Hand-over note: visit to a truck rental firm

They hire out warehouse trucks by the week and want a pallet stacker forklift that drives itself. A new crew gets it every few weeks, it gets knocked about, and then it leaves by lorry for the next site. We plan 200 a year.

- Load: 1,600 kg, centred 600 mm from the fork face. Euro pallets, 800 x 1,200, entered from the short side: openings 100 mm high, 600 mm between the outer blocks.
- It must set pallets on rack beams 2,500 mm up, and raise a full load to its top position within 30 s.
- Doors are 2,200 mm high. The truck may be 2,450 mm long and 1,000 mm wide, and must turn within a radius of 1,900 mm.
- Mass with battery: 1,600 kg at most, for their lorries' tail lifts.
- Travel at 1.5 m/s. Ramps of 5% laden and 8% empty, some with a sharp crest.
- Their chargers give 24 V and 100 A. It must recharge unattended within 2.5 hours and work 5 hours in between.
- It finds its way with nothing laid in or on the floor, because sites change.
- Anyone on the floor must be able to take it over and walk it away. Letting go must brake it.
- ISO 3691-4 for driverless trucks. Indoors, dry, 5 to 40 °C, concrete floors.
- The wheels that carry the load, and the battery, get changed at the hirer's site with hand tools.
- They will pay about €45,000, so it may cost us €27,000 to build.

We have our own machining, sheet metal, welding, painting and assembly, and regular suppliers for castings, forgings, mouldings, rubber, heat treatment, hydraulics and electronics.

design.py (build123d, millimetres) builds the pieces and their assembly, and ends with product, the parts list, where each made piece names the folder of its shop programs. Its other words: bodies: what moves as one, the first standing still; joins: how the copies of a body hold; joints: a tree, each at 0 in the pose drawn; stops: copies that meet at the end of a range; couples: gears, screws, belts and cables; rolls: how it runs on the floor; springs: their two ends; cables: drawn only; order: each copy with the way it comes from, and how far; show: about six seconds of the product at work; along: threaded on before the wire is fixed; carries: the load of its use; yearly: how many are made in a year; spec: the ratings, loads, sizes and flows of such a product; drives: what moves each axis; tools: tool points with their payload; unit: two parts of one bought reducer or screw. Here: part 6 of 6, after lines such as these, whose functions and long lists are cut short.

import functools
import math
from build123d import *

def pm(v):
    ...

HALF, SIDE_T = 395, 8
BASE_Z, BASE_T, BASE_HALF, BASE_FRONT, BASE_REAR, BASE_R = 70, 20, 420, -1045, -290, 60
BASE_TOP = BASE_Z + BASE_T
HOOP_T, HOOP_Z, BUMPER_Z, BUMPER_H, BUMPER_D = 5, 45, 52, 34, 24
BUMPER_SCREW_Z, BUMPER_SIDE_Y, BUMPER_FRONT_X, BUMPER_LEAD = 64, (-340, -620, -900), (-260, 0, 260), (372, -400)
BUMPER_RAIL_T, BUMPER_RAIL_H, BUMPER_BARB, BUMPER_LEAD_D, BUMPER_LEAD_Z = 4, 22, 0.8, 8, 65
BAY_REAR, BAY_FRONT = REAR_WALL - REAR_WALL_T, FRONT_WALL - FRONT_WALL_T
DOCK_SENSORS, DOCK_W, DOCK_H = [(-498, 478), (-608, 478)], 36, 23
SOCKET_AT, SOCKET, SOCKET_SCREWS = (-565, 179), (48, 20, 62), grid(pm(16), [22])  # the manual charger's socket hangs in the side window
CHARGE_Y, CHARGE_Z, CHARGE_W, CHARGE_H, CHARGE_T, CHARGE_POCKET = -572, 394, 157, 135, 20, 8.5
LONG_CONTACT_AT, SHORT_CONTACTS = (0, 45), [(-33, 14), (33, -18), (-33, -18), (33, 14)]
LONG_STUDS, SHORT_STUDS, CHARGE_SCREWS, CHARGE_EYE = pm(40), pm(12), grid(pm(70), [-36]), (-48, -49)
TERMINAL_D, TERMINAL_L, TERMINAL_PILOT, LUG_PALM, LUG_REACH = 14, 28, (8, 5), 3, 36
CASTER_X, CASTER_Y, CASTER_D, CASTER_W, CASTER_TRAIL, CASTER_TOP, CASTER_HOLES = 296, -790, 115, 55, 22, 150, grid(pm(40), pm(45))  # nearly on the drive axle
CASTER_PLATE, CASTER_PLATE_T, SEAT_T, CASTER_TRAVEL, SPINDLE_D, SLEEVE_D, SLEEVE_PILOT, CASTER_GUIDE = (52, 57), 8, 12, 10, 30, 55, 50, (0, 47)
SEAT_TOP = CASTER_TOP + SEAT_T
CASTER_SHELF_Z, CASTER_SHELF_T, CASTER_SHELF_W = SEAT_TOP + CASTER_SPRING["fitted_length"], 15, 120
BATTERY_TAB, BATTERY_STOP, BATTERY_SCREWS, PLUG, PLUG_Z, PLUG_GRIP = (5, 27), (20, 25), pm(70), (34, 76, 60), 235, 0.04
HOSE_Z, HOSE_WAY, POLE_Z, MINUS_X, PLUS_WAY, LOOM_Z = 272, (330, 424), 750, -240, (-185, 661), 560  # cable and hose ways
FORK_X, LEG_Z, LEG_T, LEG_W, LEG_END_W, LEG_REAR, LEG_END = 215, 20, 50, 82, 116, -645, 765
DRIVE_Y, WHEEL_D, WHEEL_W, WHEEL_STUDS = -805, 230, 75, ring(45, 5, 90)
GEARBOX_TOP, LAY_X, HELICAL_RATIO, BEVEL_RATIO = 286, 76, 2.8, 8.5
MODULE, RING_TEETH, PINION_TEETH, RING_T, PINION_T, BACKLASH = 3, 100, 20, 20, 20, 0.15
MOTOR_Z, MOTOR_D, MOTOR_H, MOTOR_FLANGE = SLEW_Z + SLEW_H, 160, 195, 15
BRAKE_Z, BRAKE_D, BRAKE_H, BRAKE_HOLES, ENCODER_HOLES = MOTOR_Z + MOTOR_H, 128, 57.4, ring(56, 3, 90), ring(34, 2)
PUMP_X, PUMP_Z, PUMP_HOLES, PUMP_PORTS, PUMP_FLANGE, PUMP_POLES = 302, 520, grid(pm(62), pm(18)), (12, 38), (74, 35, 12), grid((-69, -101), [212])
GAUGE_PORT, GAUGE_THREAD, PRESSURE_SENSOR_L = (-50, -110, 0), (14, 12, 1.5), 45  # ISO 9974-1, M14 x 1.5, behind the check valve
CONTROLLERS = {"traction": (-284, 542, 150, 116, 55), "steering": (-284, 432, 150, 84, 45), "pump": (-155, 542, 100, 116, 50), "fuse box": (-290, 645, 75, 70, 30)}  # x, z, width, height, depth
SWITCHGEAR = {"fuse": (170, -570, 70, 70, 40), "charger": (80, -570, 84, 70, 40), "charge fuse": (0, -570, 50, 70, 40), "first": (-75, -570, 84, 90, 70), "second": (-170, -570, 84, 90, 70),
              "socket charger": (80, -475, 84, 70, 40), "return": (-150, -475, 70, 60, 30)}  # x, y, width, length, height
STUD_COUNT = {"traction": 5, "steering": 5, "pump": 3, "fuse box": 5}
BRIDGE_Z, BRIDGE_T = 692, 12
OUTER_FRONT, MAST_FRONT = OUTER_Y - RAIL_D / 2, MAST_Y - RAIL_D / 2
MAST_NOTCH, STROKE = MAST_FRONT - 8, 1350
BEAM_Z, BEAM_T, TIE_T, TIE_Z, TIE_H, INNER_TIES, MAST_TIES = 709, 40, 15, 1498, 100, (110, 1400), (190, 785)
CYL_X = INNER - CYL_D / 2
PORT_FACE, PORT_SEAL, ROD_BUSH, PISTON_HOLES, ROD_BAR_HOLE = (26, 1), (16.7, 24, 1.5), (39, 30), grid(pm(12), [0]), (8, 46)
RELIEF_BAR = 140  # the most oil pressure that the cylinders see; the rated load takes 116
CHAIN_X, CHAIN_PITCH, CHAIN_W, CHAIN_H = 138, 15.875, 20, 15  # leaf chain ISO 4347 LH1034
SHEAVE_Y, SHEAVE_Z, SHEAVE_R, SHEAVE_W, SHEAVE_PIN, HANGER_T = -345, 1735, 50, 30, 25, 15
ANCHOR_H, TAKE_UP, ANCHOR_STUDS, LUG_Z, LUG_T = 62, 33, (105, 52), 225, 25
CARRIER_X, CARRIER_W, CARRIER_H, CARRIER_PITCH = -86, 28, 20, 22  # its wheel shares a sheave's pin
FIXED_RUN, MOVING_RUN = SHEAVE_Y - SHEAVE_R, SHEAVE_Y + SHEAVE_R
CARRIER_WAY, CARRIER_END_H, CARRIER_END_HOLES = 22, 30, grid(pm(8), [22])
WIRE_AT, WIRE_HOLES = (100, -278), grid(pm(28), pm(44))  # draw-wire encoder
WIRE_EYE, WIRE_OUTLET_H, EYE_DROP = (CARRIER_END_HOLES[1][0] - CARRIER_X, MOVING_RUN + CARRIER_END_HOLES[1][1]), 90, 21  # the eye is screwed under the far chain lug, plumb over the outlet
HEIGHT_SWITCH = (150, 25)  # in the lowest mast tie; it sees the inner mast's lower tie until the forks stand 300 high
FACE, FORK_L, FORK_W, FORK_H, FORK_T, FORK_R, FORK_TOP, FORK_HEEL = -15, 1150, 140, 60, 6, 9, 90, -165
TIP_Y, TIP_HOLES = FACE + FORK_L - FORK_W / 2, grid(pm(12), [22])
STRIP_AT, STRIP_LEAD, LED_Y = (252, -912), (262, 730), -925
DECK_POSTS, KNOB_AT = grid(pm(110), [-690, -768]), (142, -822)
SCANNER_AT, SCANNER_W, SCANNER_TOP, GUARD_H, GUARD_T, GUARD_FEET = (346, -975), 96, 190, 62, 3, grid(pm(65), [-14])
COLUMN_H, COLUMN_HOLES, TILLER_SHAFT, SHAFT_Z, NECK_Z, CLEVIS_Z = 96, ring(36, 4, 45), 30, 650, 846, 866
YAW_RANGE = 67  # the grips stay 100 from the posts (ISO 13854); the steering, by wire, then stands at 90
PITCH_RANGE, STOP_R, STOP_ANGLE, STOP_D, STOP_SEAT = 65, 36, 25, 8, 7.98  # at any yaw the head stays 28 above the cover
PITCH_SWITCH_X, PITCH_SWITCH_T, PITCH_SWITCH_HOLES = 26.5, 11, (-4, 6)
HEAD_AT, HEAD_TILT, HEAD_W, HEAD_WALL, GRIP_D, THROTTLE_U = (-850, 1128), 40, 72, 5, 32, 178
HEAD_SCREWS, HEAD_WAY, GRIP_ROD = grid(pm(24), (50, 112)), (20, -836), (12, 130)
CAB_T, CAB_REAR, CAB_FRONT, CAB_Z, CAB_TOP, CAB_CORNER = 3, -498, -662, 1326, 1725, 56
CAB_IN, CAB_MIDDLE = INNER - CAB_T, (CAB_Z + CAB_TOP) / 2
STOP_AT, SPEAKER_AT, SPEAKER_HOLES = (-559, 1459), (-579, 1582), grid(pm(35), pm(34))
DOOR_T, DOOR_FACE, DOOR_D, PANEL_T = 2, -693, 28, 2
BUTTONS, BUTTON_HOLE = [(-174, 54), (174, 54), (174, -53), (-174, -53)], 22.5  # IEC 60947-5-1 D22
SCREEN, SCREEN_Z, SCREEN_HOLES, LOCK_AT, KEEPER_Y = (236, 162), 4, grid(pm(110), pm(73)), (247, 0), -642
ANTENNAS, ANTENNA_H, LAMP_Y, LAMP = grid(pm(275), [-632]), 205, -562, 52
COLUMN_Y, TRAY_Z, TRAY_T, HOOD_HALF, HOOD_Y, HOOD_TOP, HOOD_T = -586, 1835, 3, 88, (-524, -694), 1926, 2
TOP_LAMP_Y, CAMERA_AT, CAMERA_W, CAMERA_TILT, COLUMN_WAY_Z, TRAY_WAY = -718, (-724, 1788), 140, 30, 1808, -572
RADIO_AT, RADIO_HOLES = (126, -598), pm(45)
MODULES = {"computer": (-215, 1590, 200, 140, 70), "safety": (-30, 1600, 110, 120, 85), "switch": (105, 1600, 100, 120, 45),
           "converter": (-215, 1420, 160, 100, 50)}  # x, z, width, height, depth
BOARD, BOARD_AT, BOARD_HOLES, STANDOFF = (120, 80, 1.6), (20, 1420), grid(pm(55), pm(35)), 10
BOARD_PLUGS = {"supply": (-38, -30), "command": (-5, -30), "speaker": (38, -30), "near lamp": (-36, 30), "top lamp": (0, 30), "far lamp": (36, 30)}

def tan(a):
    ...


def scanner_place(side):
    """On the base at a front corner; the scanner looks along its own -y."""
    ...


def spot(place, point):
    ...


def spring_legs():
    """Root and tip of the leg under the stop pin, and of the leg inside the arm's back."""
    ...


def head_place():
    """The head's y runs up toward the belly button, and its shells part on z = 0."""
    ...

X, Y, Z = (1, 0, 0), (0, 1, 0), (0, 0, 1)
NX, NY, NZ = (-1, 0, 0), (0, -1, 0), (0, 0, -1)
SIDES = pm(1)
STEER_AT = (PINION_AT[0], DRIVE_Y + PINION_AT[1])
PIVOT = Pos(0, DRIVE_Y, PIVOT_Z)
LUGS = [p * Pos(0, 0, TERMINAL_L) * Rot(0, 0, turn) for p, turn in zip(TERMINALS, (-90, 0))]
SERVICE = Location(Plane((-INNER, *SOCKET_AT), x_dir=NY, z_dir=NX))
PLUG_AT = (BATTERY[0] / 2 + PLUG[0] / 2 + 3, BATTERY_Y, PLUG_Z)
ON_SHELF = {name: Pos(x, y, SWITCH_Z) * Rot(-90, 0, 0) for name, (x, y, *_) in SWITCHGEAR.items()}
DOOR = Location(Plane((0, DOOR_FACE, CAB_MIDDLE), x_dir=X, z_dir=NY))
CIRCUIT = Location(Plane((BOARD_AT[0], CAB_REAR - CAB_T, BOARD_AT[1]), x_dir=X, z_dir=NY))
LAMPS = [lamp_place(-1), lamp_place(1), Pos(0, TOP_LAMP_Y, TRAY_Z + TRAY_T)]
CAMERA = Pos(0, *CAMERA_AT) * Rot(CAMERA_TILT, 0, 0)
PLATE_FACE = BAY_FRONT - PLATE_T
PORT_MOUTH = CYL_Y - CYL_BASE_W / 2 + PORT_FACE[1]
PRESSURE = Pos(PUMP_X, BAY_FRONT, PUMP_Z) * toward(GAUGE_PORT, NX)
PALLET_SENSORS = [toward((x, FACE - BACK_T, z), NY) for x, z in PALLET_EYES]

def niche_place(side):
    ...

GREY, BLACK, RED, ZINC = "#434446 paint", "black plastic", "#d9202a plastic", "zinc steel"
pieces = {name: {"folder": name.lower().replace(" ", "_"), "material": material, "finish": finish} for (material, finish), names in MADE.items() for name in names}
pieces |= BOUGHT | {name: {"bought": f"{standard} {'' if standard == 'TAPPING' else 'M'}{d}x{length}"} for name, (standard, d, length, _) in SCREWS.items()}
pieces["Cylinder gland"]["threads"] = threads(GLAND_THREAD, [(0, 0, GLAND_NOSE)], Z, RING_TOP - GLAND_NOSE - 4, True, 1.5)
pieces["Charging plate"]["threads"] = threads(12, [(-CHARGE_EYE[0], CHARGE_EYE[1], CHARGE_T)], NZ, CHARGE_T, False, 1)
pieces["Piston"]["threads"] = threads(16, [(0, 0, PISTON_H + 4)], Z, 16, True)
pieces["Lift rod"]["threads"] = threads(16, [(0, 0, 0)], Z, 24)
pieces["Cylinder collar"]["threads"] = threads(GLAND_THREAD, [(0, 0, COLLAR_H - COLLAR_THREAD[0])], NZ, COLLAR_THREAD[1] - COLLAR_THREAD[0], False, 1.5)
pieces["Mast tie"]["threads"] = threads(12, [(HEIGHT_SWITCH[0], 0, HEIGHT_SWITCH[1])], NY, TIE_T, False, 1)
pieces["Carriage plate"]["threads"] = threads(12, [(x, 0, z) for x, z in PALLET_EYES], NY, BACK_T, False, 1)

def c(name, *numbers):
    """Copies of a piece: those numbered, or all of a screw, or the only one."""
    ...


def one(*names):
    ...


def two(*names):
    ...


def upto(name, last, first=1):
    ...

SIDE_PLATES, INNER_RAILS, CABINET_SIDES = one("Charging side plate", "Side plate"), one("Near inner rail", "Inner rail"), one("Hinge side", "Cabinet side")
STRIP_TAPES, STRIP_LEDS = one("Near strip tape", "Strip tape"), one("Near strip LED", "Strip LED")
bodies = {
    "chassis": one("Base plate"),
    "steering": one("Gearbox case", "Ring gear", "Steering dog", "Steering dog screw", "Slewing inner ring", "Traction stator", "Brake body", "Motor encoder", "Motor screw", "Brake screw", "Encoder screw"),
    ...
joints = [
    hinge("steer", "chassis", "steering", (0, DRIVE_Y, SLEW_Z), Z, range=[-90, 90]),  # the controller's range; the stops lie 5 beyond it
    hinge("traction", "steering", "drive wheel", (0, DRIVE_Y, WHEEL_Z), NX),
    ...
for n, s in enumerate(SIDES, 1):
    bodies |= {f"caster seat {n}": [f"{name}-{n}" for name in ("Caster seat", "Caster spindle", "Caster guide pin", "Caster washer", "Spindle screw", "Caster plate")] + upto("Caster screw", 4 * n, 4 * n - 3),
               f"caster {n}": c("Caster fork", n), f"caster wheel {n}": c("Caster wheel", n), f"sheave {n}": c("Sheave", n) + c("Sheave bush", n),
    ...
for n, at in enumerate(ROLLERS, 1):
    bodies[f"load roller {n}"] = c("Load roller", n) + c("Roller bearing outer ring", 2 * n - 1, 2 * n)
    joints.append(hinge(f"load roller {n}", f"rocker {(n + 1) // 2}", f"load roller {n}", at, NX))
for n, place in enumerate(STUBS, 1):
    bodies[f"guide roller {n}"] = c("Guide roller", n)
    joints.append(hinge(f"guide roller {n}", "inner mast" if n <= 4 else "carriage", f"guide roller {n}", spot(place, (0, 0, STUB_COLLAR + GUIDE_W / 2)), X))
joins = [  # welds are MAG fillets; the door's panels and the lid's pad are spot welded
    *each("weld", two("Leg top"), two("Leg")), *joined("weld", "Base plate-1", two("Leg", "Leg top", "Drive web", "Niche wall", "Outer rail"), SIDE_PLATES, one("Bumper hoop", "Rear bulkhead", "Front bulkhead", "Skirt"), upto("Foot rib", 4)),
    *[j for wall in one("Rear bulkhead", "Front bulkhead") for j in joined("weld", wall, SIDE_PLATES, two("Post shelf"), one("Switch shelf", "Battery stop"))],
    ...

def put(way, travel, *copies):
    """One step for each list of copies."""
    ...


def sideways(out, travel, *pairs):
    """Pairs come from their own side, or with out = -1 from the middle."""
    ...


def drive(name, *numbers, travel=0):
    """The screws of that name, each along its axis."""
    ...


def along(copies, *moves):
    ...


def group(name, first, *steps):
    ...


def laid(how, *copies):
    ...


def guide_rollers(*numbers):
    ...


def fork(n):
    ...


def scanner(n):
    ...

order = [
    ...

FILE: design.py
    *group("tiller", "Tiller shaft-1", put(Z, 10, "Clevis cup-1"), sideways(1, 10, two("Clevis cheek")), put(Z, 100, "Cup grommet-1", "Pitch switch-1"), drive("Pitch switch screw"),
           put(Z, 100, "@spring", "@arm"), put(NX, 100, "Tiller pin-1"), put(X, 6, "Tiller circlip-1"), put(NX, 100, "Pitch stop pin-1")),
    *group("deck", "Deck-1", put(Z, 10, "Tiller boot-1"), put(NZ, 80, "Disconnect switch-1"), put(Z, 15, "Panel nut-2", "Disconnect knob-1")),
    # cabinet
    *group("door", "Door-1", put(X, 10, upto("Door nut", 4)), put(NY, 10, "Door panel-1", "Screen panel-1"), put(NY, 60, one("Touch panel", "Screen glass"), one("Reset button", "Mode selector", "Push button", "Panel socket"), one("Door lock", "Lock plug")),
           drive("Screen screw"), put(Y, 60, upto("Contact block", 3), one("Panel nut", "Lock nut"), "Lock cam-1"), drive("Cam screw")),
    *group("hinge side", "Hinge side-1", put(X, 10, upto("Door nut", 8, 5))),
    *group("cabinet", "Cabinet back-1", put(NY, 200, "Lock keeper-1", "Cabinet roof-1", "Cabinet floor-1"), put(NZ, 20, two("Post"), two("Post foot")), sideways(1, 10, ["@hinge side", "Cabinet side-1"]),
           put(Z, 10, "Lidar column-1", "Lidar tray-1"), put(NY, 60, "Camera bracket-1"), put(NY, 8, "Column grommet-1"), put(Z, 8, "Column grommet-2"),
           put(NY, 200, one("Navigation computer", "Safety controller", "Ethernet switch", "Converter") + upto("Board standoff", 4), "Signal board-1"), drive("Module screw"), drive("Board screw"),
           along(c("Speaker"), (6, 0, 0), (0, -150, 0)), drive("Speaker screw"), sideways(1, 25, two("Stop guard"), two("Stop button")), sideways(-1, 20, c("Contact block", 4, 5)),
           put(Z, 20, two("Antenna"), "Wireless client-1"), put(NZ, 12, two("Antenna nut")), drive("Radio screw"),
           *[put(Plane(p).z_dir, 8, c("Lamp grommet", n)) for n, p in enumerate(LAMPS, 1)], *[put(Plane(p).z_dir, 20, c("Spot lamp", n) + c("Lamp stirrup", n)) for n, p in enumerate(LAMPS, 1)], drive("Lamp screw"), drive("Top lamp screw"),
           put(Z, 100, one("Lidar", "Lidar plug block", "Lidar window", "Lidar cap")), drive("Lidar screw"), put(Z, 160, "Lidar hood-1"), drive("Hood screw"), put(NY, 80, "Camera-1"), drive("Camera screw")),
    *put(Z, 1200, "@cabinet"), *[step for n in range(1, 7) for step in put(Z, 200, c("Post washer", n)) + drive("Post screw", n, travel=200)],
    *put(Z, 80, two("Tie shim")), *sideways(1, 10, c("Tie shim", 3, 4)),
    *[step for n, s in enumerate(SIDES, 1) for step in along(c("Cylinder strap", n), (0, 35, 0), (s * 100, 0, 0))], *drive("Strap screw"), *drive("Tie screw"),
    # inner mast, carriage and chains
    *fork(1), *fork(2),
    *group("carriage", "Carriage plate-1", put(NY, 20, two("Carriage cheek")), sideways(-1, 20, two("Chain lug")), sideways(1, 20, upto("Roller stub", 8, 5)), put(NZ, 170, "@fork 1", "@fork 2"),
           put(NY, 50, two("Backrest rung")), sideways(1, 20, two("Backrest bow")), put(NZ, 60, two("Tip sensor")), drive("Tip screw"), guide_rollers(5, 6, 7, 8),
           put(Z, 80, two("Carriage anchor")), put(NZ, 55, c("Anchor nut", 3, 4), c("Anchor lock nut", 3, 4), "Wire eye-1"), put(Z, 40, "Carrier end-1"), drive("Carrier screw", 3, 4),
           put(NY, 30, two("Pallet sensor"))),
    *[g for n in (1, 2) for g in group(f"sheave {n}", c("Sheave", n), put(X, 35, c("Sheave bush", n)))],
    *group("inner mast", "Crown plate-1", put(NZ, 20, upto("Sheave hanger", 4), INNER_RAILS), put(NY, 300, "Crown strap-1", two("Inner tie")), sideways(1, 20, upto("Roller stub", 4)),
           put(NZ, 100, "@sheave 1", "@sheave 2", "Carrier wheel-1"), put(X, 130, "Long sheave pin-1"), put(NX, 75, "Sheave pin-1"), sideways(1, 6, two("Sheave circlip")),
           guide_rollers(1, 2, 3, 4), put(NZ, 900, "@carriage")),
    *put(Z, 1850, "@inner mast"), *drive("Rod screw"), *laid("threaded", *two("Lift chain")),
    # covers, battery and outside sensors
    *[step for name, s in zip(("Near lid shoulder", "Lid shoulder"), SIDES) for step in along(c(name), (0, 0, 100), (-s * 120, 0, 0), (0, 0, 100))],
    *put(X, 700, "Battery-1"), *drive("Battery screw", travel=130), *along(c("Battery plug"), (0, 0, 30), (130, 0, 0)), *put(X, 10, "Battery hatch-1"), *drive("Hatch screw"),
    *group("lid", "Battery lid-1", put(Z, 10, "Lid pad-1")), *put(Z, 50, "@lid"), *drive("Lid screw"),
    *group("cover", "Red cover-1", put((-1, -1, 0), 20, STRIP_LEDS[0], STRIP_TAPES[0], "Near light strip-1"), put((1, -1, 0), 20, STRIP_LEDS[1], STRIP_TAPES[1], "Light strip-1"), put(Y, 20, c("Cover pad", 3, 4))),
    *put(Z, 150, "@deck"), *drive("Deck screw"), *along(c("Yaw dog"), (0, 70, 0), (0, 0, -30), (-100, 0, 0), (0, -300, 0)), *put(Z, 220, "@tiller"), *put(X, 14, "Dog set screw-1"), *put(NY, 10, "Yaw set screw-1", two("Cover pad")),
    *put(NY, 400, "@cover"), *drive("Cover screw"),
    *[step for n, s in enumerate(SIDES, 1) for step in put(-Plane(niche_place(s)).y_dir, 12, c("Niche grommet", n))],
    *scanner(1), *scanner(2), *[step for n, s in enumerate(SIDES, 1) for step in put((s, -1, 0), 150, f"@scanner {n}")], *drive("Guard screw"),
    *put(NY, 800, "Bumper rail-1"), *drive("Bumper screw"), *put(X, 15, "Bumper grommet-1"), *put(NY, 800, "Bumper-1"),
    *along(["@door"], (-30, 0, 0), (0, -100, 0)), *[step for n in (1, 2) for step in put(NX, 20, c("Cabinet hinge leaf", n) + c("Door hinge leaf", n))], *drive("Hinge screw"),
]

# ---------------------------------------------------------------- chains, hoses and wiring
# Rails:  24 V battery rail, 400 A, and 490 A for the half minute of a laden lift on the move: battery plug, main fuse, disconnect switch, two main contactors in series,
#         B+ of the three controllers; their B- go back over the return bar. Its cables are 70 mm2, the branches to one drive 35 mm2, and the steering's 10 mm2 hang on the 40 A fuse.
#         24 V charging rail, 100 A, 35 mm2: the long contact and the service socket each have a charge contactor of their own; then 125 A fuse, disconnect switch, main fuse, battery.
#         The return contact and the socket go to the return bar. The battery's management board closes one contactor at a time: the dock's by the two short contacts and the pilot contact,
#         the socket's by its pilot pins, so whichever is not in use is dead. A second pilot pair tells the safety controller that a plug is in, and the truck stays still
#         24 V logic rail, 15 A, fed ahead of the contactors: the key inputs of the three controllers, and the converter, which is loaded with 190 of its 240 W. It has a lead each to computer,
#         safety controller, switch, signal board, touch panel, lidar, camera and wireless client; every other sensor is fed through its own cable by the unit that reads it
# Drives: traction motor, 200 A peak: U, V and W of the traction controller, three 16 mm2 cores; its encoder and thermistor share one screened cable to that controller's socket
#         brake, 1.3 A: two outputs of the safety controller, one in each core of its own cable; the traction controller can only ask for its release
#         steering motor, 40 A peak: steering controller, one hybrid cable that also carries its absolute encoder
#         pump motor, 250 A peak: M and B+ of the pump controller, 35 mm2; the lowering valve hangs on that controller's valve output
# Inputs: tiller head and yaw sensor: CAN at the traction and steering controllers; pressure sensor, which weighs the load: pump controller
#         battery, height encoder, both pallet sensors, docking eye and dock sensors: navigation computer, through the posts; the control loom brings its CAN commands to the three controllers.
#         It lifts only while both pallet sensors see the pallet against the carriage plate, and backs out only once they and the pressure have let go
#         lidar, camera and wireless client: Ethernet switch; screen and service port: navigation computer, by the door loom
# Stop:   both stop buttons, both scanners, the bumper and both fork tips feed two channels of the safety controller. Each channel holds one main contactor by a cable of its own, which brings
#         the mirror contact back, one core of the brake, and one line of the enable cable that runs through all three controllers. Either channel sets the brake, takes the torque off
#         all drives and shuts the lowering valve. Only the reset button, on its own cable, ends a stop
#         The push button, on its own cable with two channels, sets the brake and switches to manual mode without the key. The way back is the mode selector, turned to manual and again to automatic
#         It picks the scanners' fields by the mode, the second outputs of the motor's and the steering's encoders, and the height switch: forks first, or with the forks over 300 high,
#         it stops the truck above 0.3 m/s. In manual mode the scanners are off, and the brake opens only while the pitch switch sees the tiller in its driving range;
#         in automatic mode a lowered tiller stops the truck
# Signal: the signal board switches the three spot lamps and the speaker; the light strips' LED tapes hang on an output of the traction controller
# Thin cables have two cores or more, with their own return, so the frame carries no current. They are tied every 200 and run in split conduit through bulkheads, posts and roof
PLUS, MINUS, PHASE, SIGNAL, DATA, HOSE = "#c02020 rubber", "black rubber", "#e07818 rubber", "#77797c rubber", "#2f8f4a rubber", "black rubber"
BEND = 3.3  # least bend radius, in diameters


def stations(body, r, corners):
    """Points and directions along straight lengths that are joined by bends of radius r."""
    p = [Vector(q) for q in corners]
    ways = [(b - a).normalized() for a, b in zip(p, p[1:])]
    found = [(p[0], ways[0])]
    for q, a, b in zip(p[1:], ways, ways[1:]):
        back = r * tan(a.get_angle(b) / 2)
        found += [(q - a * back, a), (q + b * back, b)]
    found.append((p[-1], ways[-1]))
    return [[body, list(q), list(way)] for k, (q, way) in enumerate(found) if k == 0 or (q - found[k - 1][0]).length > 0.5]


def loom(d, finish, *runs, r=0):
    """Each run is a body and its corners; between two runs the cable hangs free."""
    return {"d": d, "finish": finish, "through": [s for body, *corners in runs for s in stations(body, r or BEND * d, corners)]}


def lead(d, finish, *corners):
    return loom(d, finish, ("chassis", *corners))


def stud(name, k, sunk=0):
    x, z, w, _, depth = CONTROLLERS[name]
    return (x + (k + 0.5) * w / STUD_COUNT[name] - w / 2, PLATE_FACE - depth - 10 + sunk, z + 10)


def socket(name, dx=0, dz=0):
    x, z, _, h, depth = (CONTROLLERS | MODULES)[name]
    return (x + dx, (PLATE_FACE if name in CONTROLLERS else CAB_REAR - CAB_T) - depth - 8, z + dz + 25 - h / 2)


def terminal(name, dx):
    """In the upper row of a unit in the cabinet."""
    return socket(name, dx, MODULES[name][3] - 57)


def pole(name, k, sunk=0):
    """A stud of the switchgear."""
    _, _, w, _, high = SWITCHGEAR[name]
    return spot(ON_SHELF[name], ((k - 0.5) * w / 2, sunk - high - 10, 12))


def coil(name):
    _, _, _, h, high = SWITCHGEAR[name]
    return spot(ON_SHELF[name], (0, -high - 8, 25 - h / 2))


def over(p, z):
    return (*p[:2], z)


def in_plug(y):
    return (PLUG_AT[0], PLUG_AT[1] + y, PLUG_Z + PLUG[2])


def plug(name):
    return spot(CIRCUIT, (*BOARD_PLUGS[name], STANDOFF + BOARD[2] + 7))


def out(p, y):
    """From a terminal straight out to the layer y."""
    return p, (p[0], y, p[2])


def into(p, y):
    return out(p, y)[::-1]


def patch(d, finish, a, b, y):
    return lead(d, finish, *out(a, y), *into(b, y))


def up_post(x, y, z, end, layer, level=1405):
    """Up a post from z, and across the cabinet to a socket."""
    return (x, y, z), (x, y, level), (x * 0.8, layer, level), *([(end[0], layer, level)] if end[2] > 1480 else []), *into(end, layer)


def over_sheave(x, d, finish, start, *end):
    hoop = [(x, FIXED_RUN, SHEAVE_Z + 1), (x, FIXED_RUN, SHEAVE_Z + SHEAVE_R + 1), (x, MOVING_RUN, SHEAVE_Z + SHEAVE_R + 1), (x, MOVING_RUN, SHEAVE_Z + 1)]
    cable = loom(d, finish, ("chassis", *start, (x, FIXED_RUN, SHEAVE_Z - 20)), ("carriage", (x, MOVING_RUN, LUG_Z + LUG_T + ANCHOR_H + 20), *end))
    at = sum(s[0] == "chassis" for s in cable["through"])
    cable["through"][at:at] = stations("inner mast", SHEAVE_R, hoop)
    return cable


def fork_lead(k, side):
    x, inside = CARRIER_X + side * 7, side * (FORK_X - 53)
    start = (*up_post(-356 - 12 * k, -553, LOOM_Z + 8 * side, socket("safety", -19 + 6 * k), -612 - 6 * k)[::-1], (-356 - 12 * k, FIXED_RUN, LOOM_Z + 8 * side), (x, FIXED_RUN, LOOM_Z + 8 * side))
    return over_sheave(x, 5, SIGNAL, start, (x, MOVING_RUN, 195), (x, -195, 195), (side * 128, -195, 195), (side * 128, -195, 99), (inside, -195, 79.5), (inside, TIP_Y - 90, 79.5), (side * FORK_X, TIP_Y - 44, 70), (side * FORK_X, TIP_Y - 14, 70))


def pallet_lead(k, side):
    x, post_x, z = CARRIER_X + side * 2.3, -352 - 10 * k, LOOM_Z - 1 - 15 * k
    start = (*up_post(post_x, -561, z, socket("computer", -4 + 12 * k, 4.5), -640 - 5 * k, 1396)[::-1], (post_x, FIXED_RUN, z), (x, FIXED_RUN, z))
    return over_sheave(x, 4, SIGNAL, start, (x, MOVING_RUN, 206), (x, -190, 206), *[spot(PALLET_SENSORS[k], (0, 0, back)) for back in (70, 25)])


def motor_lead(k, d, finish, start):
    """A slack loop in front of the motor follows the steering."""
    high, low, y = 682 - 12 * k, MOTOR_Z + 106 + 13 * k, DRIVE_Y - 92
    return loom(d, finish, ("chassis", *out(start, -800), (-170, y, high), (10, y, high)), ("steering", (40, y, low), (24, y, low)))


def scanner_lead(side, *way):
    """Between the drive web and the caster's spring."""
    place = scanner_place(side)
    return lead(6, DATA, spot(place, (0, SCANNER_W / 2, 30)), spot(place, (0, 95, 30)), (side * 232, -870, 200), *way, *up_post(side * 369, -552, way[-1][2] + 17, socket("safety", side * 15), -640))


def lamp_lead(name, place, *via):
    return lead(4, SIGNAL, spot(place, (0, 18, 16)), spot(place, (0, 18, -22)), *via, *into(plug(name), via[-1][1]))


def on_door(x, y, z):
    return spot(DOOR, (x, y, z))


def door_lead(finish, start, rise, z, end):
    """Over the door to its hinges, and down a slack loop into the cabinet."""
    return loom(4, finish, ("door", *start, on_door(-300, rise, -25)), ("chassis", (-300, -650, z), (end[0], -650, z), *into(end, -650)))


def supply_lead(k, *way):
    """From the converter up to the roof, between the computer and the safety controller."""
    return lead(4, PLUS, *out(terminal("converter", 24 + 8 * k), -588), (-108 + 7 * k, -588, 1490), (-108 + 7 * k, -588, 1706 - 7 * k), *way)


PORT_Y, PUMP_POLE_X, SWITCH_POLE_Y = BAY_FRONT - 28, PUMP_X - 72, KNOB_AT[1] + 44
VALVE_Y, CONTACT_X, TAIL = PORT_MOUTH - PORT_SEAL[2] - 26, 5 - HALF, 2 * PANEL_T - 40
LUG_ENDS = [[spot(p, (0, LUG_REACH + on, 6.25)) for on in (0, 25)] for p in LUGS]
DOCK_IN, SOCKET_IN, RETURN_IN = pole("charger", 1), pole("socket charger", 1), pole("return", 0)
PILOTS = [spot(SERVICE, (0, y, 4 - SOCKET[2])) for y in pm(5)]
cables = [
    # what runs over the sheaves
    *[over_sheave(s * CHAIN_X, CHAIN_H, "blackened steel", [(s * CHAIN_X, FIXED_RUN, SHEAVE_Z - 40)], (s * CHAIN_X, MOVING_RUN, LUG_Z + LUG_T + ANCHOR_H - 8)) for s in SIDES],
    over_sheave(CARRIER_X, CARRIER_H, BLACK, [(CARRIER_X, FIXED_RUN, SHEAVE_Z - 40)], (CARRIER_X, MOVING_RUN, LUG_Z + LUG_T + CARRIER_END_H)),
    *[branch(k, s) for branch in (fork_lead, pallet_lead) for k, s in enumerate(SIDES)],
    loom(1, "steel", ("chassis", *[(*WIRE_EYE, BASE_TOP + WIRE_OUTLET_H + z) for z in (0, 5)]), ("carriage", *[(*WIRE_EYE, LUG_Z - EYE_DROP - z) for z in (5, 0)])),
    # pressure hoses
    *[lead(13, HOSE, (PUMP_X + x, PORT_Y, PUMP_Z - 53), (PUMP_X + x, PORT_Y, HOSE_WAY[1]), *rest) for x, rest in zip(PUMP_PORTS, (
        [(PUMP_X + PUMP_PORTS[0], FIXED_RUN, HOSE_WAY[1]), (PUMP_X + PUMP_PORTS[0], FIXED_RUN, HOSE_Z), (-CYL_X, FIXED_RUN, HOSE_Z), (-CYL_X, VALVE_Y, HOSE_Z)],
        [(PUMP_X + PUMP_PORTS[1], -590, HOSE_WAY[1]), (CYL_X, -490, HOSE_WAY[1]), (CYL_X, -385, HOSE_WAY[1]), (CYL_X, -385, HOSE_Z), (CYL_X, VALVE_Y, HOSE_Z)]))],
    # battery rail
    lead(15, PLUS, in_plug(-22), over(in_plug(-22), pole("fuse", 1)[2]), pole("fuse", 1)),
    lead(15, PLUS, pole("fuse", 0), over(pole("fuse", 0), POLE_Z), (KNOB_AT[0] + 16, -660, POLE_Z), (KNOB_AT[0] + 16, SWITCH_POLE_Y, POLE_Z)),
    lead(15, PLUS, (KNOB_AT[0] - 16, SWITCH_POLE_Y, POLE_Z), (KNOB_AT[0] - 16, pole("first", 1)[1], POLE_Z), over(pole("first", 1), POLE_Z), pole("first", 1)),
    lead(5, "copper", pole("first", 0, 3), pole("second", 1, 3)),
    lead(15, PLUS, over(pole("second", 0), PLUS_WAY[1]), (PLUS_WAY[0], -775, PLUS_WAY[1]), *into(stud("pump", 1), -775)),
    patch(11, PLUS, stud("pump", 1), stud("traction", 1), -760),
    patch(6, PLUS, stud("traction", 1), stud("fuse box", 4), -752), patch(6, PLUS, stud("fuse box", 3), stud("steering", 1), -742),
    lead(6, PLUS, pole("first", 1), over(pole("first", 1), 700), (-215, -590, 738), (-215, -730, 738), (stud("fuse box", 2)[0], -730, 738), *into(stud("fuse box", 2), -730)),
    patch(5, MINUS, stud("traction", 0), stud("fuse box", 0), -745), patch(4, SIGNAL, stud("fuse box", 1), socket("traction"), -770),
    lead(15, MINUS, in_plug(22), over(in_plug(22), 540), (262, -520, 600), (262, -520, 712), over(pole("return", 1), 712), pole("return", 1)),
    lead(15, MINUS, pole("return", 0), over(pole("return", 0), POLE_Z), (MINUS_X, -560, POLE_Z), (MINUS_X, -719, POLE_Z), (stud("traction", 0)[0], -719, POLE_Z), stud("traction", 0, 2)),
    lead(5, "copper", stud("traction", 0, 3), (-344, -718, 530), (-188, -714, 530), stud("pump", 0, 3)), patch(6, MINUS, stud("traction", 0), stud("steering", 0), -745),
    # charging rail
    lead(11, PLUS, *LUG_ENDS[0], (-330, -490, 445), (-250, -505, 500), (-250, -505, 668), (40, -505, 668), over(DOCK_IN, 668), DOCK_IN),
    lead(11, MINUS, *LUG_ENDS[1], (-305, -463, 520), (-305, -463, RETURN_IN[2]), RETURN_IN),
    *[lead(11, core, spot(SERVICE, (x, 0, 4 - SOCKET[2])), (-288, SOCKET_AT[0] - x, SOCKET_AT[1]), (-288, SOCKET_AT[0] - x, 400), *rest) for core, x, rest in (
        (PLUS, 11, [(-265, -518, 540), (-265, -518, 684), (0, -518, 684), over(SOCKET_IN, 684), SOCKET_IN]), (MINUS, -11, [(-280, -480, 500), (-280, -480, RETURN_IN[2]), RETURN_IN]))],
    *[lead(5, "copper", pole(name, 0, 3), pole("charge fuse", 1, 3)) for name in ("charger", "socket charger")],
    lead(5, "copper", pole("charge fuse", 0), over(pole("charge fuse", 0), pole("first", 1, 3)[2]), pole("first", 1, 3)),
    *[lead(3, SIGNAL, (CONTACT_X, y, z), (-310 - 4 * k, y, z), (-310 - 4 * k, y, 450), (-250, -536 + 4 * k, 450), (PLUG_AT[0] - 8, -536 + 4 * k, 450), (PLUG_AT[0] - 8, -536 + 4 * k, PLUG_Z + PLUG[2]))
      for k, (y, z) in enumerate((CHARGE_Y + x + SHORT_STUDS[0], CHARGE_Z + up) for x, up in (*SHORT_CONTACTS[:2], SHORT_CONTACTS[3]))],
    lead(4, SIGNAL, coil("charger"), over(coil("charger"), 660), (80, -612, 660), (240, -612, 660), (240, -612, 520), over(in_plug(-7), 460), in_plug(-7)),
    lead(4, SIGNAL, coil("socket charger"), over(coil("socket charger"), 652), (240, -485, 652), (240, -485, 470), (PLUG_AT[0] - 11, -514, 420), (PLUG_AT[0] - 11, -514, PLUG_Z + PLUG[2])),
    lead(3, SIGNAL, PILOTS[0], (-304, *PILOTS[0][1:]), (-304, SOCKET_AT[0], 430), (-250, -523, 443), (PLUG_AT[0] - 10, -523, 443), (PLUG_AT[0] - 10, -523, PLUG_Z + PLUG[2])),
    lead(3, SIGNAL, PILOTS[1], (-316, *PILOTS[1][1:]), (-316, SOCKET_AT[0], 460), *up_post(-354, -568, 530, terminal("safety", -44), -612, 1388)),
    # motors
    *[motor_lead(k, 8, PHASE, stud("traction", 2 + k)) for k in range(3)], motor_lead(3, 6, SIGNAL, socket("traction", 15)),
    loom(4, SIGNAL, ("chassis", *up_post(-354, -594, 520, terminal("safety", -38), -618, 1380)[::-1], (-332, -594, 470), (-332, -594, 338), (-332, -858, 338), (-170, DRIVE_Y - 92, 622), (10, DRIVE_Y - 92, 622)),
         ("steering", (40, DRIVE_Y - 92, MOTOR_Z + 165), (10, DRIVE_Y - 92, MOTOR_Z + 165), (10, DRIVE_Y - 92, BRAKE_Z + 35), (10, DRIVE_Y - 63, BRAKE_Z + 35))),
    loom(4, SIGNAL, ("steering", (0, DRIVE_Y - 26, BRAKE_Z + BRAKE_H + 12), (0, DRIVE_Y - 92, BRAKE_Z + BRAKE_H + 12), (0, DRIVE_Y - 92, MOTOR_Z + 155))),
    loom(4, SIGNAL, ("chassis", *up_post(-364, -608, 520, socket("safety", -11), -626)[::-1], (-325, -608, 470), (-325, -608, 340), (-325, -850, 340), (-170, DRIVE_Y - 92, 634), (10, DRIVE_Y - 92, 634)),
         ("steering", (40, DRIVE_Y - 92, MOTOR_Z + 152), (24, DRIVE_Y - 92, MOTOR_Z + 152))),
    lead(8, PHASE, *out(stud("steering", 3), -745), (-215, -745, 402), (-110, -745, 402), (-60, -672, 402), (75, -672, 402), (75, -690, 556), (95, -743, 556), (STEER_AT[0] - 12, -743, 556)),
    lead(11, MINUS, stud("pump", 2, 3), (-122, -713, 635), (-10, -716, 635), (-10, -716, 732), (PUMP_POLE_X, BAY_FRONT + PUMP_POLES[0][0], PUMP_Z + PUMP_POLES[0][1])),
    lead(11, PLUS, stud("pump", 1, 3), (-155, -713, 650), (-55, -705, 650), (-55, -705, 732), (60, -745, 732), (PUMP_POLE_X, BAY_FRONT + PUMP_POLES[1][0], PUMP_Z + PUMP_POLES[1][1])),
    lead(5, SIGNAL, *out(socket("pump", 15), -745), (-125, -745, 415), (-60, -682, 415), (60, -682, 415), (100, -770, 415), (205, -790, 415), (205, -830, PUMP_Z), (PUMP_X - 42, -830, PUMP_Z)),
    lead(4, SIGNAL, (STEER_AT[0] + 29, STEER_AT[1], 590), (200, STEER_AT[1], 590), (200, -664, 590), (200, -664, 409), (327, -664, 409), (327, -606, 409), (327, -606, 510),
         *up_post(368, -606, 560, terminal("safety", 44), -612, 1388)),
    lead(4, SIGNAL, *[spot(PRESSURE, (0, 0, PRESSURE_SENSOR_L + on)) for on in (0, 22)], (185, -758, 424), (100, -770, 424), (60, -682, 424), (-60, -682, 424), (-130, -752, 424), *into(socket("pump", 8, 4), -752)),
    # controls of the body
    lead(5, SIGNAL, *out(socket("traction", -8, 4.5), -780), (-358, -780, 360), (-358, -562, 360), *up_post(-358, -562, 500, terminal("safety", -32), -624, 1372)),
    patch(5, SIGNAL, socket("traction", -16, -4.5), socket("steering", -16), -748), patch(5, SIGNAL, socket("traction", 8, 4.5), socket("pump", -8, 4.5), -748),
    patch(5, SIGNAL, socket("traction", -5), socket("steering", -5), -740), patch(5, SIGNAL, socket("traction", 5), socket("pump", -15), -740),
    loom(5, SIGNAL, ("tiller arm", *[spot(head_place(), (-11, u, w)) for u, w in ((THROTTLE_U - 22, 6), (36, 12))], (*HEAD_WAY, 1131), (*HEAD_WAY, 1075), (0, -798, 1000), (0, -798, 980)),
         ("tiller clevis", (-1.5, -837, 915), (-1.5, -837, 903), (-1.5, DRIVE_Y, 880), (-1.5, DRIVE_Y, SHAFT_Z + 30)),
         ("chassis", (-1.5, DRIVE_Y, SHAFT_Z), (-1.5, DRIVE_Y, 630), (-200, DRIVE_Y - 10, 610), *into(socket("traction", 10), -815))),
    loom(3, SIGNAL, ("tiller clevis", *[spot(PIVOT, p) for p in ((PITCH_SWITCH_X - PITCH_SWITCH_T / 2, 32, -20), (8, 32, -20), (2.7, 0, -35))], (2.7, DRIVE_Y, SHAFT_Z + 30)),
         ("chassis", (2.7, DRIVE_Y, SHAFT_Z), (2.7, DRIVE_Y, 624), (-20, DRIVE_Y + 18, 624), (-200, DRIVE_Y + 18, 624), (-362, DRIVE_Y - 30, 346), (-362, -584, 346), (-350, -588, 440),
          *up_post(-370, -582, 540, terminal("safety", -26), -630, 1364))),
    lead(4, SIGNAL, (-30, DRIVE_Y - 45, BRIDGE_Z - 29), (-190, DRIVE_Y - 45, 640), *into(socket("steering", 10), -830)),
    lead(4, SIGNAL, (STRIP_LEAD[0], LED_Y, STRIP_LEAD[1]), (STRIP_LEAD[0], -870, STRIP_LEAD[1]), (210, -862, 716), (-250, -862, 716), *into(socket("traction", -10), -840)),
    lead(4, SIGNAL, (-STRIP_LEAD[0], LED_Y, STRIP_LEAD[1]), (-STRIP_LEAD[0], -830, STRIP_LEAD[1]), *into(socket("traction", -18), -830)),
    # up the posts
    lead(8, PLUS, *out(stud("fuse box", 1), -812), (-318, -790, 358), (-318, -604, 358), *up_post(-357, -604, 520, socket("converter", -12), -604)),
    lead(8, SIGNAL, *out(socket("traction", -14), -760), (-342, -760, 356), (-342, -582, 356), *up_post(-357, -582, 520, socket("computer", 12), -630)),
    *[lead(5, SIGNAL, coil(name), over(coil(name), 785 - 8 * k), (270, -590 - 8 * k, 785 - 8 * k), (270, -590 - 8 * k, 595 - 8 * k), *up_post(357, -590 - 8 * k, 595 - 8 * k, socket("safety", 11 + 8 * k), -626 + 10 * k))
      for k, name in enumerate(("first", "second"))],
    scanner_lead(-1, (-232, -700, 200), (-335, -670, 205), (-335, -552, 215), (-335, -552, 530)),
    scanner_lead(1, (232, -672, 200), (232, -672, 390), (302, -672, 390), (302, -672, 436), (302, -610, 436), (335, -570, 470)),
    lead(4, SIGNAL, (4 - HALF, CHARGE_Y + CHARGE_EYE[0], CHARGE_Z + CHARGE_EYE[1]), (-352, CHARGE_Y + CHARGE_EYE[0], CHARGE_Z + CHARGE_EYE[1]), (-352, -618, 440), *up_post(-370, -600, 540, socket("computer", -16), -600)),
    *[lead(4, SIGNAL, (16 - HALF, y, z), (-364, y, z), *up_post(-364, -570 - 20 * k, 560, socket("computer", 16 + 3 * k), -596)) for k, (y, z) in enumerate(DOCK_SENSORS)],
    lead(5, SIGNAL, in_plug(7), over(in_plug(7), 500), *up_post(357, -575, 560, socket("computer", -10), -606)),
    lead(5, SIGNAL, (BASE_HALF + HOOP_T + BUMPER_RAIL_T + 3.5, BUMPER_LEAD[1], BUMPER_LEAD_Z), (*BUMPER_LEAD, BUMPER_LEAD_Z), (*BUMPER_LEAD, LOOM_Z), *up_post(371, -562, LOOM_Z, socket("safety", 8), -634)),
    lead(4, SIGNAL, (HEIGHT_SWITCH[0], OUTER_FRONT - 24, MAST_TIES[0] + HEIGHT_SWITCH[1]), (HEIGHT_SWITCH[0], -411, MAST_TIES[0] + HEIGHT_SWITCH[1]), (345, -411, MAST_TIES[0] + HEIGHT_SWITCH[1]), (345, -411, LOOM_Z),
         *up_post(357, -558, LOOM_Z, socket("safety", 2), -644)),
    lead(5, SIGNAL, (WIRE_AT[0] - 72, WIRE_AT[1], BASE_TOP + 40), (0, WIRE_AT[1], BASE_TOP + 40), (0, -305, BASE_TOP + 4), (0, -411, BASE_TOP + 4), (354, -411, BASE_TOP + 4), (354, -411, LOOM_Z - 12),
         *up_post(371, -590, LOOM_Z - 12, socket("computer", 4), -624)),
    # in the cabinet
    *[patch(5, PLUS, socket("converter", dx), end, y) for dx, end, y in ((-4, socket("computer", -4), -602), (4, socket("safety"), -616), (10, socket("switch", -16), -608), (16, plug("supply"), -580))],
    supply_lead(0, (-7, -572, 1706), (-7, -572, TRAY_Z + TRAY_T + 40)), supply_lead(1, (0, -588, 1699), (0, -588, COLUMN_WAY_Z - 7), *[spot(CAMERA, (-6, y, -8)) for y in (45, 21)]),
    supply_lead(2, (-50, -560, 1704), (RADIO_AT[0], -560, 1704), *[(RADIO_AT[0], RADIO_AT[1] + 5, z) for z in (1704, CAB_TOP)]),
    patch(5, DATA, socket("computer"), socket("switch", -10), -636), patch(5, DATA, socket("safety", 4), socket("switch", -4), -620), patch(4, SIGNAL, socket("safety", -4), plug("command"), -612),
    *[lead(5, SIGNAL, (s * (CAB_IN - 42), *STOP_AT), (s * 320, *STOP_AT), (s * 320, -620, STOP_AT[1]), (s * 60, -620, STOP_AT[1]), *into(socket("safety", s * 18), -620)) for s in SIDES],
    lead(4, SIGNAL, (38 - CAB_IN, *SPEAKER_AT), (-328, *SPEAKER_AT), (-328, -610, SPEAKER_AT[1] - 20), (-200, -610, 1490), *into(plug("speaker"), -610)),
    lamp_lead("near lamp", LAMPS[0], (-300, -615, 1640), (-150, -615, 1490)), lamp_lead("far lamp", LAMPS[1], (280, -600, 1640), (200, -600, 1490)),
    lamp_lead("top lamp", LAMPS[2], (-6, -598, COLUMN_WAY_Z + 4), (-6, -598, 1680), (40, -600, 1660), (40, -600, 1500)),
    lead(6, DATA, spot(CAMERA, (6, 21, 0)), spot(CAMERA, (6, 45, 0)), (6, -592, COLUMN_WAY_Z - 2), (6, -592, 1690), (107, -600, 1660), *into(socket("switch", 2), -600)),
    lead(6, DATA, (0, -576, TRAY_Z + TRAY_T + 40), (0, -576, 1700), (113, -585, 1675), *into(socket("switch", 9), -585)),
    lead(5, DATA, (*RADIO_AT, CAB_TOP), (*RADIO_AT, 1660), *into(socket("switch", 16), RADIO_AT[1])),
    *[lead(2.8, MINUS, (x, y, CAB_TOP - 12), (x, y, 1690), (RADIO_AT[0] + 4.5 * s, RADIO_AT[1], 1690), (RADIO_AT[0] + 4.5 * s, RADIO_AT[1], CAB_TOP)) for s, (x, y) in zip(SIDES, ANTENNAS)],
    # on the door
    loom(6, DATA, ("door", on_door(15.3 - SCREEN[0] / 2, 10, -25), on_door(-230, 10, -25), on_door(-260, 120, -25), on_door(-300, 120, -25)),
         ("chassis", (-300, -648, 1425), (-250, -648, 1425), *into(socket("computer", -19), -644))),
    door_lead(PLUS, [on_door(15.3 - SCREEN[0] / 2, 0, -25), on_door(-238, 0, -25), on_door(-268, 110, -25)], 110, 1410, terminal("converter", -20)),
    *[door_lead(SIGNAL, [on_door(x, y + 19, -25), on_door(x, 128 + 7 * k, -25)], 128 + 7 * k, 1440 + 7 * k, terminal("safety", 32 - 6 * k)) for k, (x, y) in enumerate(BUTTONS[:2])],
    door_lead(SIGNAL, [on_door(BUTTONS[2][0] + 15, BUTTONS[2][1], -25), *[on_door(208, y, -25) for y in (BUTTONS[2][1], 142)]], 142, 1454, terminal("safety", 20)),
    loom(5, DATA, ("door", on_door(*BUTTONS[3], 2 * PANEL_T - 16), on_door(*BUTTONS[3], TAIL + 4), on_door(15.3 - SCREEN[0] / 2, BUTTONS[3][1], TAIL + 4))),
]

product = {
    "name": "Autonomous pallet stacker, 1,600 kg",
    "yearly": 200,
    "pieces": pieces,
    "bodies": bodies,
    "joins": joins,
    "joints": joints,
    "stops": [{"joint": "mast", "at": 0, "between": ["Piston-1", "Cylinder base-1"]}, {"joint": "mast", "at": STROKE, "between": ["Piston-1", "Cylinder gland-1"]},
              {"joint": "tiller yaw", "at": YAW_RANGE, "between": ["Yaw dog-1", "Yaw stop pin-1"]}, {"joint": "tiller yaw", "at": -YAW_RANGE, "between": ["Yaw dog-1", "Yaw stop pin-2"]},
              *[{"joint": "tiller pitch", "at": at, "between": ["Tiller arm-1", "Pitch stop pin-1"]} for at in (0, PITCH_RANGE)],
              *[{"joint": f"caster spring {n}", "at": at, "between": [f"{name}-{n}", f"Caster sleeve-{n}"]} for n in (1, 2) for at, name in ((0, "Caster washer"), (CASTER_TRAVEL, "Caster seat"))]],
    "couples": [
        {"follows": "steering pinion", "drive": "steer", "ratio": -RING_TEETH / PINION_TEETH, "between": ["Steering pinion-1", "Ring gear-1"]},
        {"follows": "lay shaft", "drive": "traction", "ratio": BEVEL_RATIO, "between": ["Lay shaft-1", "Wheel shaft-1"], "unit": True},
        {"follows": "traction rotor", "drive": "lay shaft", "ratio": -HELICAL_RATIO, "between": ["Input pinion-1", "Lay shaft-1"], "unit": True},
        {"follows": "lift", "drive": "mast", "ratio": 1, "cable": True},
    ],
    "springs": [{"copy": "Tiller spring-1", "from": ["tiller clevis", spot(PIVOT, tuple(spring_legs()[0][1]))], "to": ["tiller arm", spot(PIVOT, tuple(spring_legs()[1][1]))]},
                *[{"copy": f"Caster spring-{n}", "from": ["chassis", [s * CASTER_X, CASTER_Y, CASTER_SHELF_Z]], "to": [f"caster seat {n}", [s * CASTER_X, CASTER_Y, SEAT_TOP]]} for n, s in enumerate(SIDES, 1)]],
    "rolls": {"along": Y, "driven_by": "traction",
              "wheels": [["traction", "Drive wheel-1"], *[[f"caster wheel {n}", f"Caster wheel-{n}"] for n in (1, 2)], *[[f"load roller {n}", f"Load roller-{n}"] for n in (1, 2, 3, 4)]]},
    "drives": [
        {"joint": "traction", "by": ["Traction stator-1", "Traction rotor-1"], "rated": 108, "peak": 330, "speed": 750, "brake": True},  # 4.8 N m x 23.8 x 0.95; 1.5 m/s
        {"joint": "steer", "by": ["Steering gearmotor-1", "Steering shaft-1"], "rated": 165, "peak": 350, "speed": 60, "brake": False},  # 35 N m x 5 x 0.95
        {"joint": "mast", "by": ["Cylinder tube-1", "Piston-1"], "rated": 39700, "peak": 44500, "speed": 80, "brake": True},
        # two bores of 45 at 125 and 140 bar; 80 mm/s empty and 54 laden; the check valve and the shut lowering valve hold in place of a brake
    ],
    "tools": [{"on": "Fork-1", "at": [0, FACE + 600, FORK_TOP], "payload_kg": 1600}],
    "carries": [{"on": two("Fork"), "newtons": 15700}],
    "cables": cables,
    "order": order,
    "show": [{"move": {"traction": 300}, "seconds": 1.2}, {"move": {"mast": STROKE}, "seconds": 2}, {"move": {"mast": 100}, "seconds": 1.5}, {"move": {"traction": 0}, "seconds": 1},
             {"move": {"steer": 90, "tiller yaw": YAW_RANGE, "tiller pitch": 40}, "seconds": 0.8}, {"move": {"steer": 0, "tiller yaw": 0, "tiller pitch": 0, "mast": 0}, "seconds": 0.8}],
    "spec": {"grams": 1450000, "size": [None, 2200, 2000], "volts": 24, "loads": [{"in": tube, "bar": RELIEF_BAR} for tube in two("Cylinder tube")]},
}
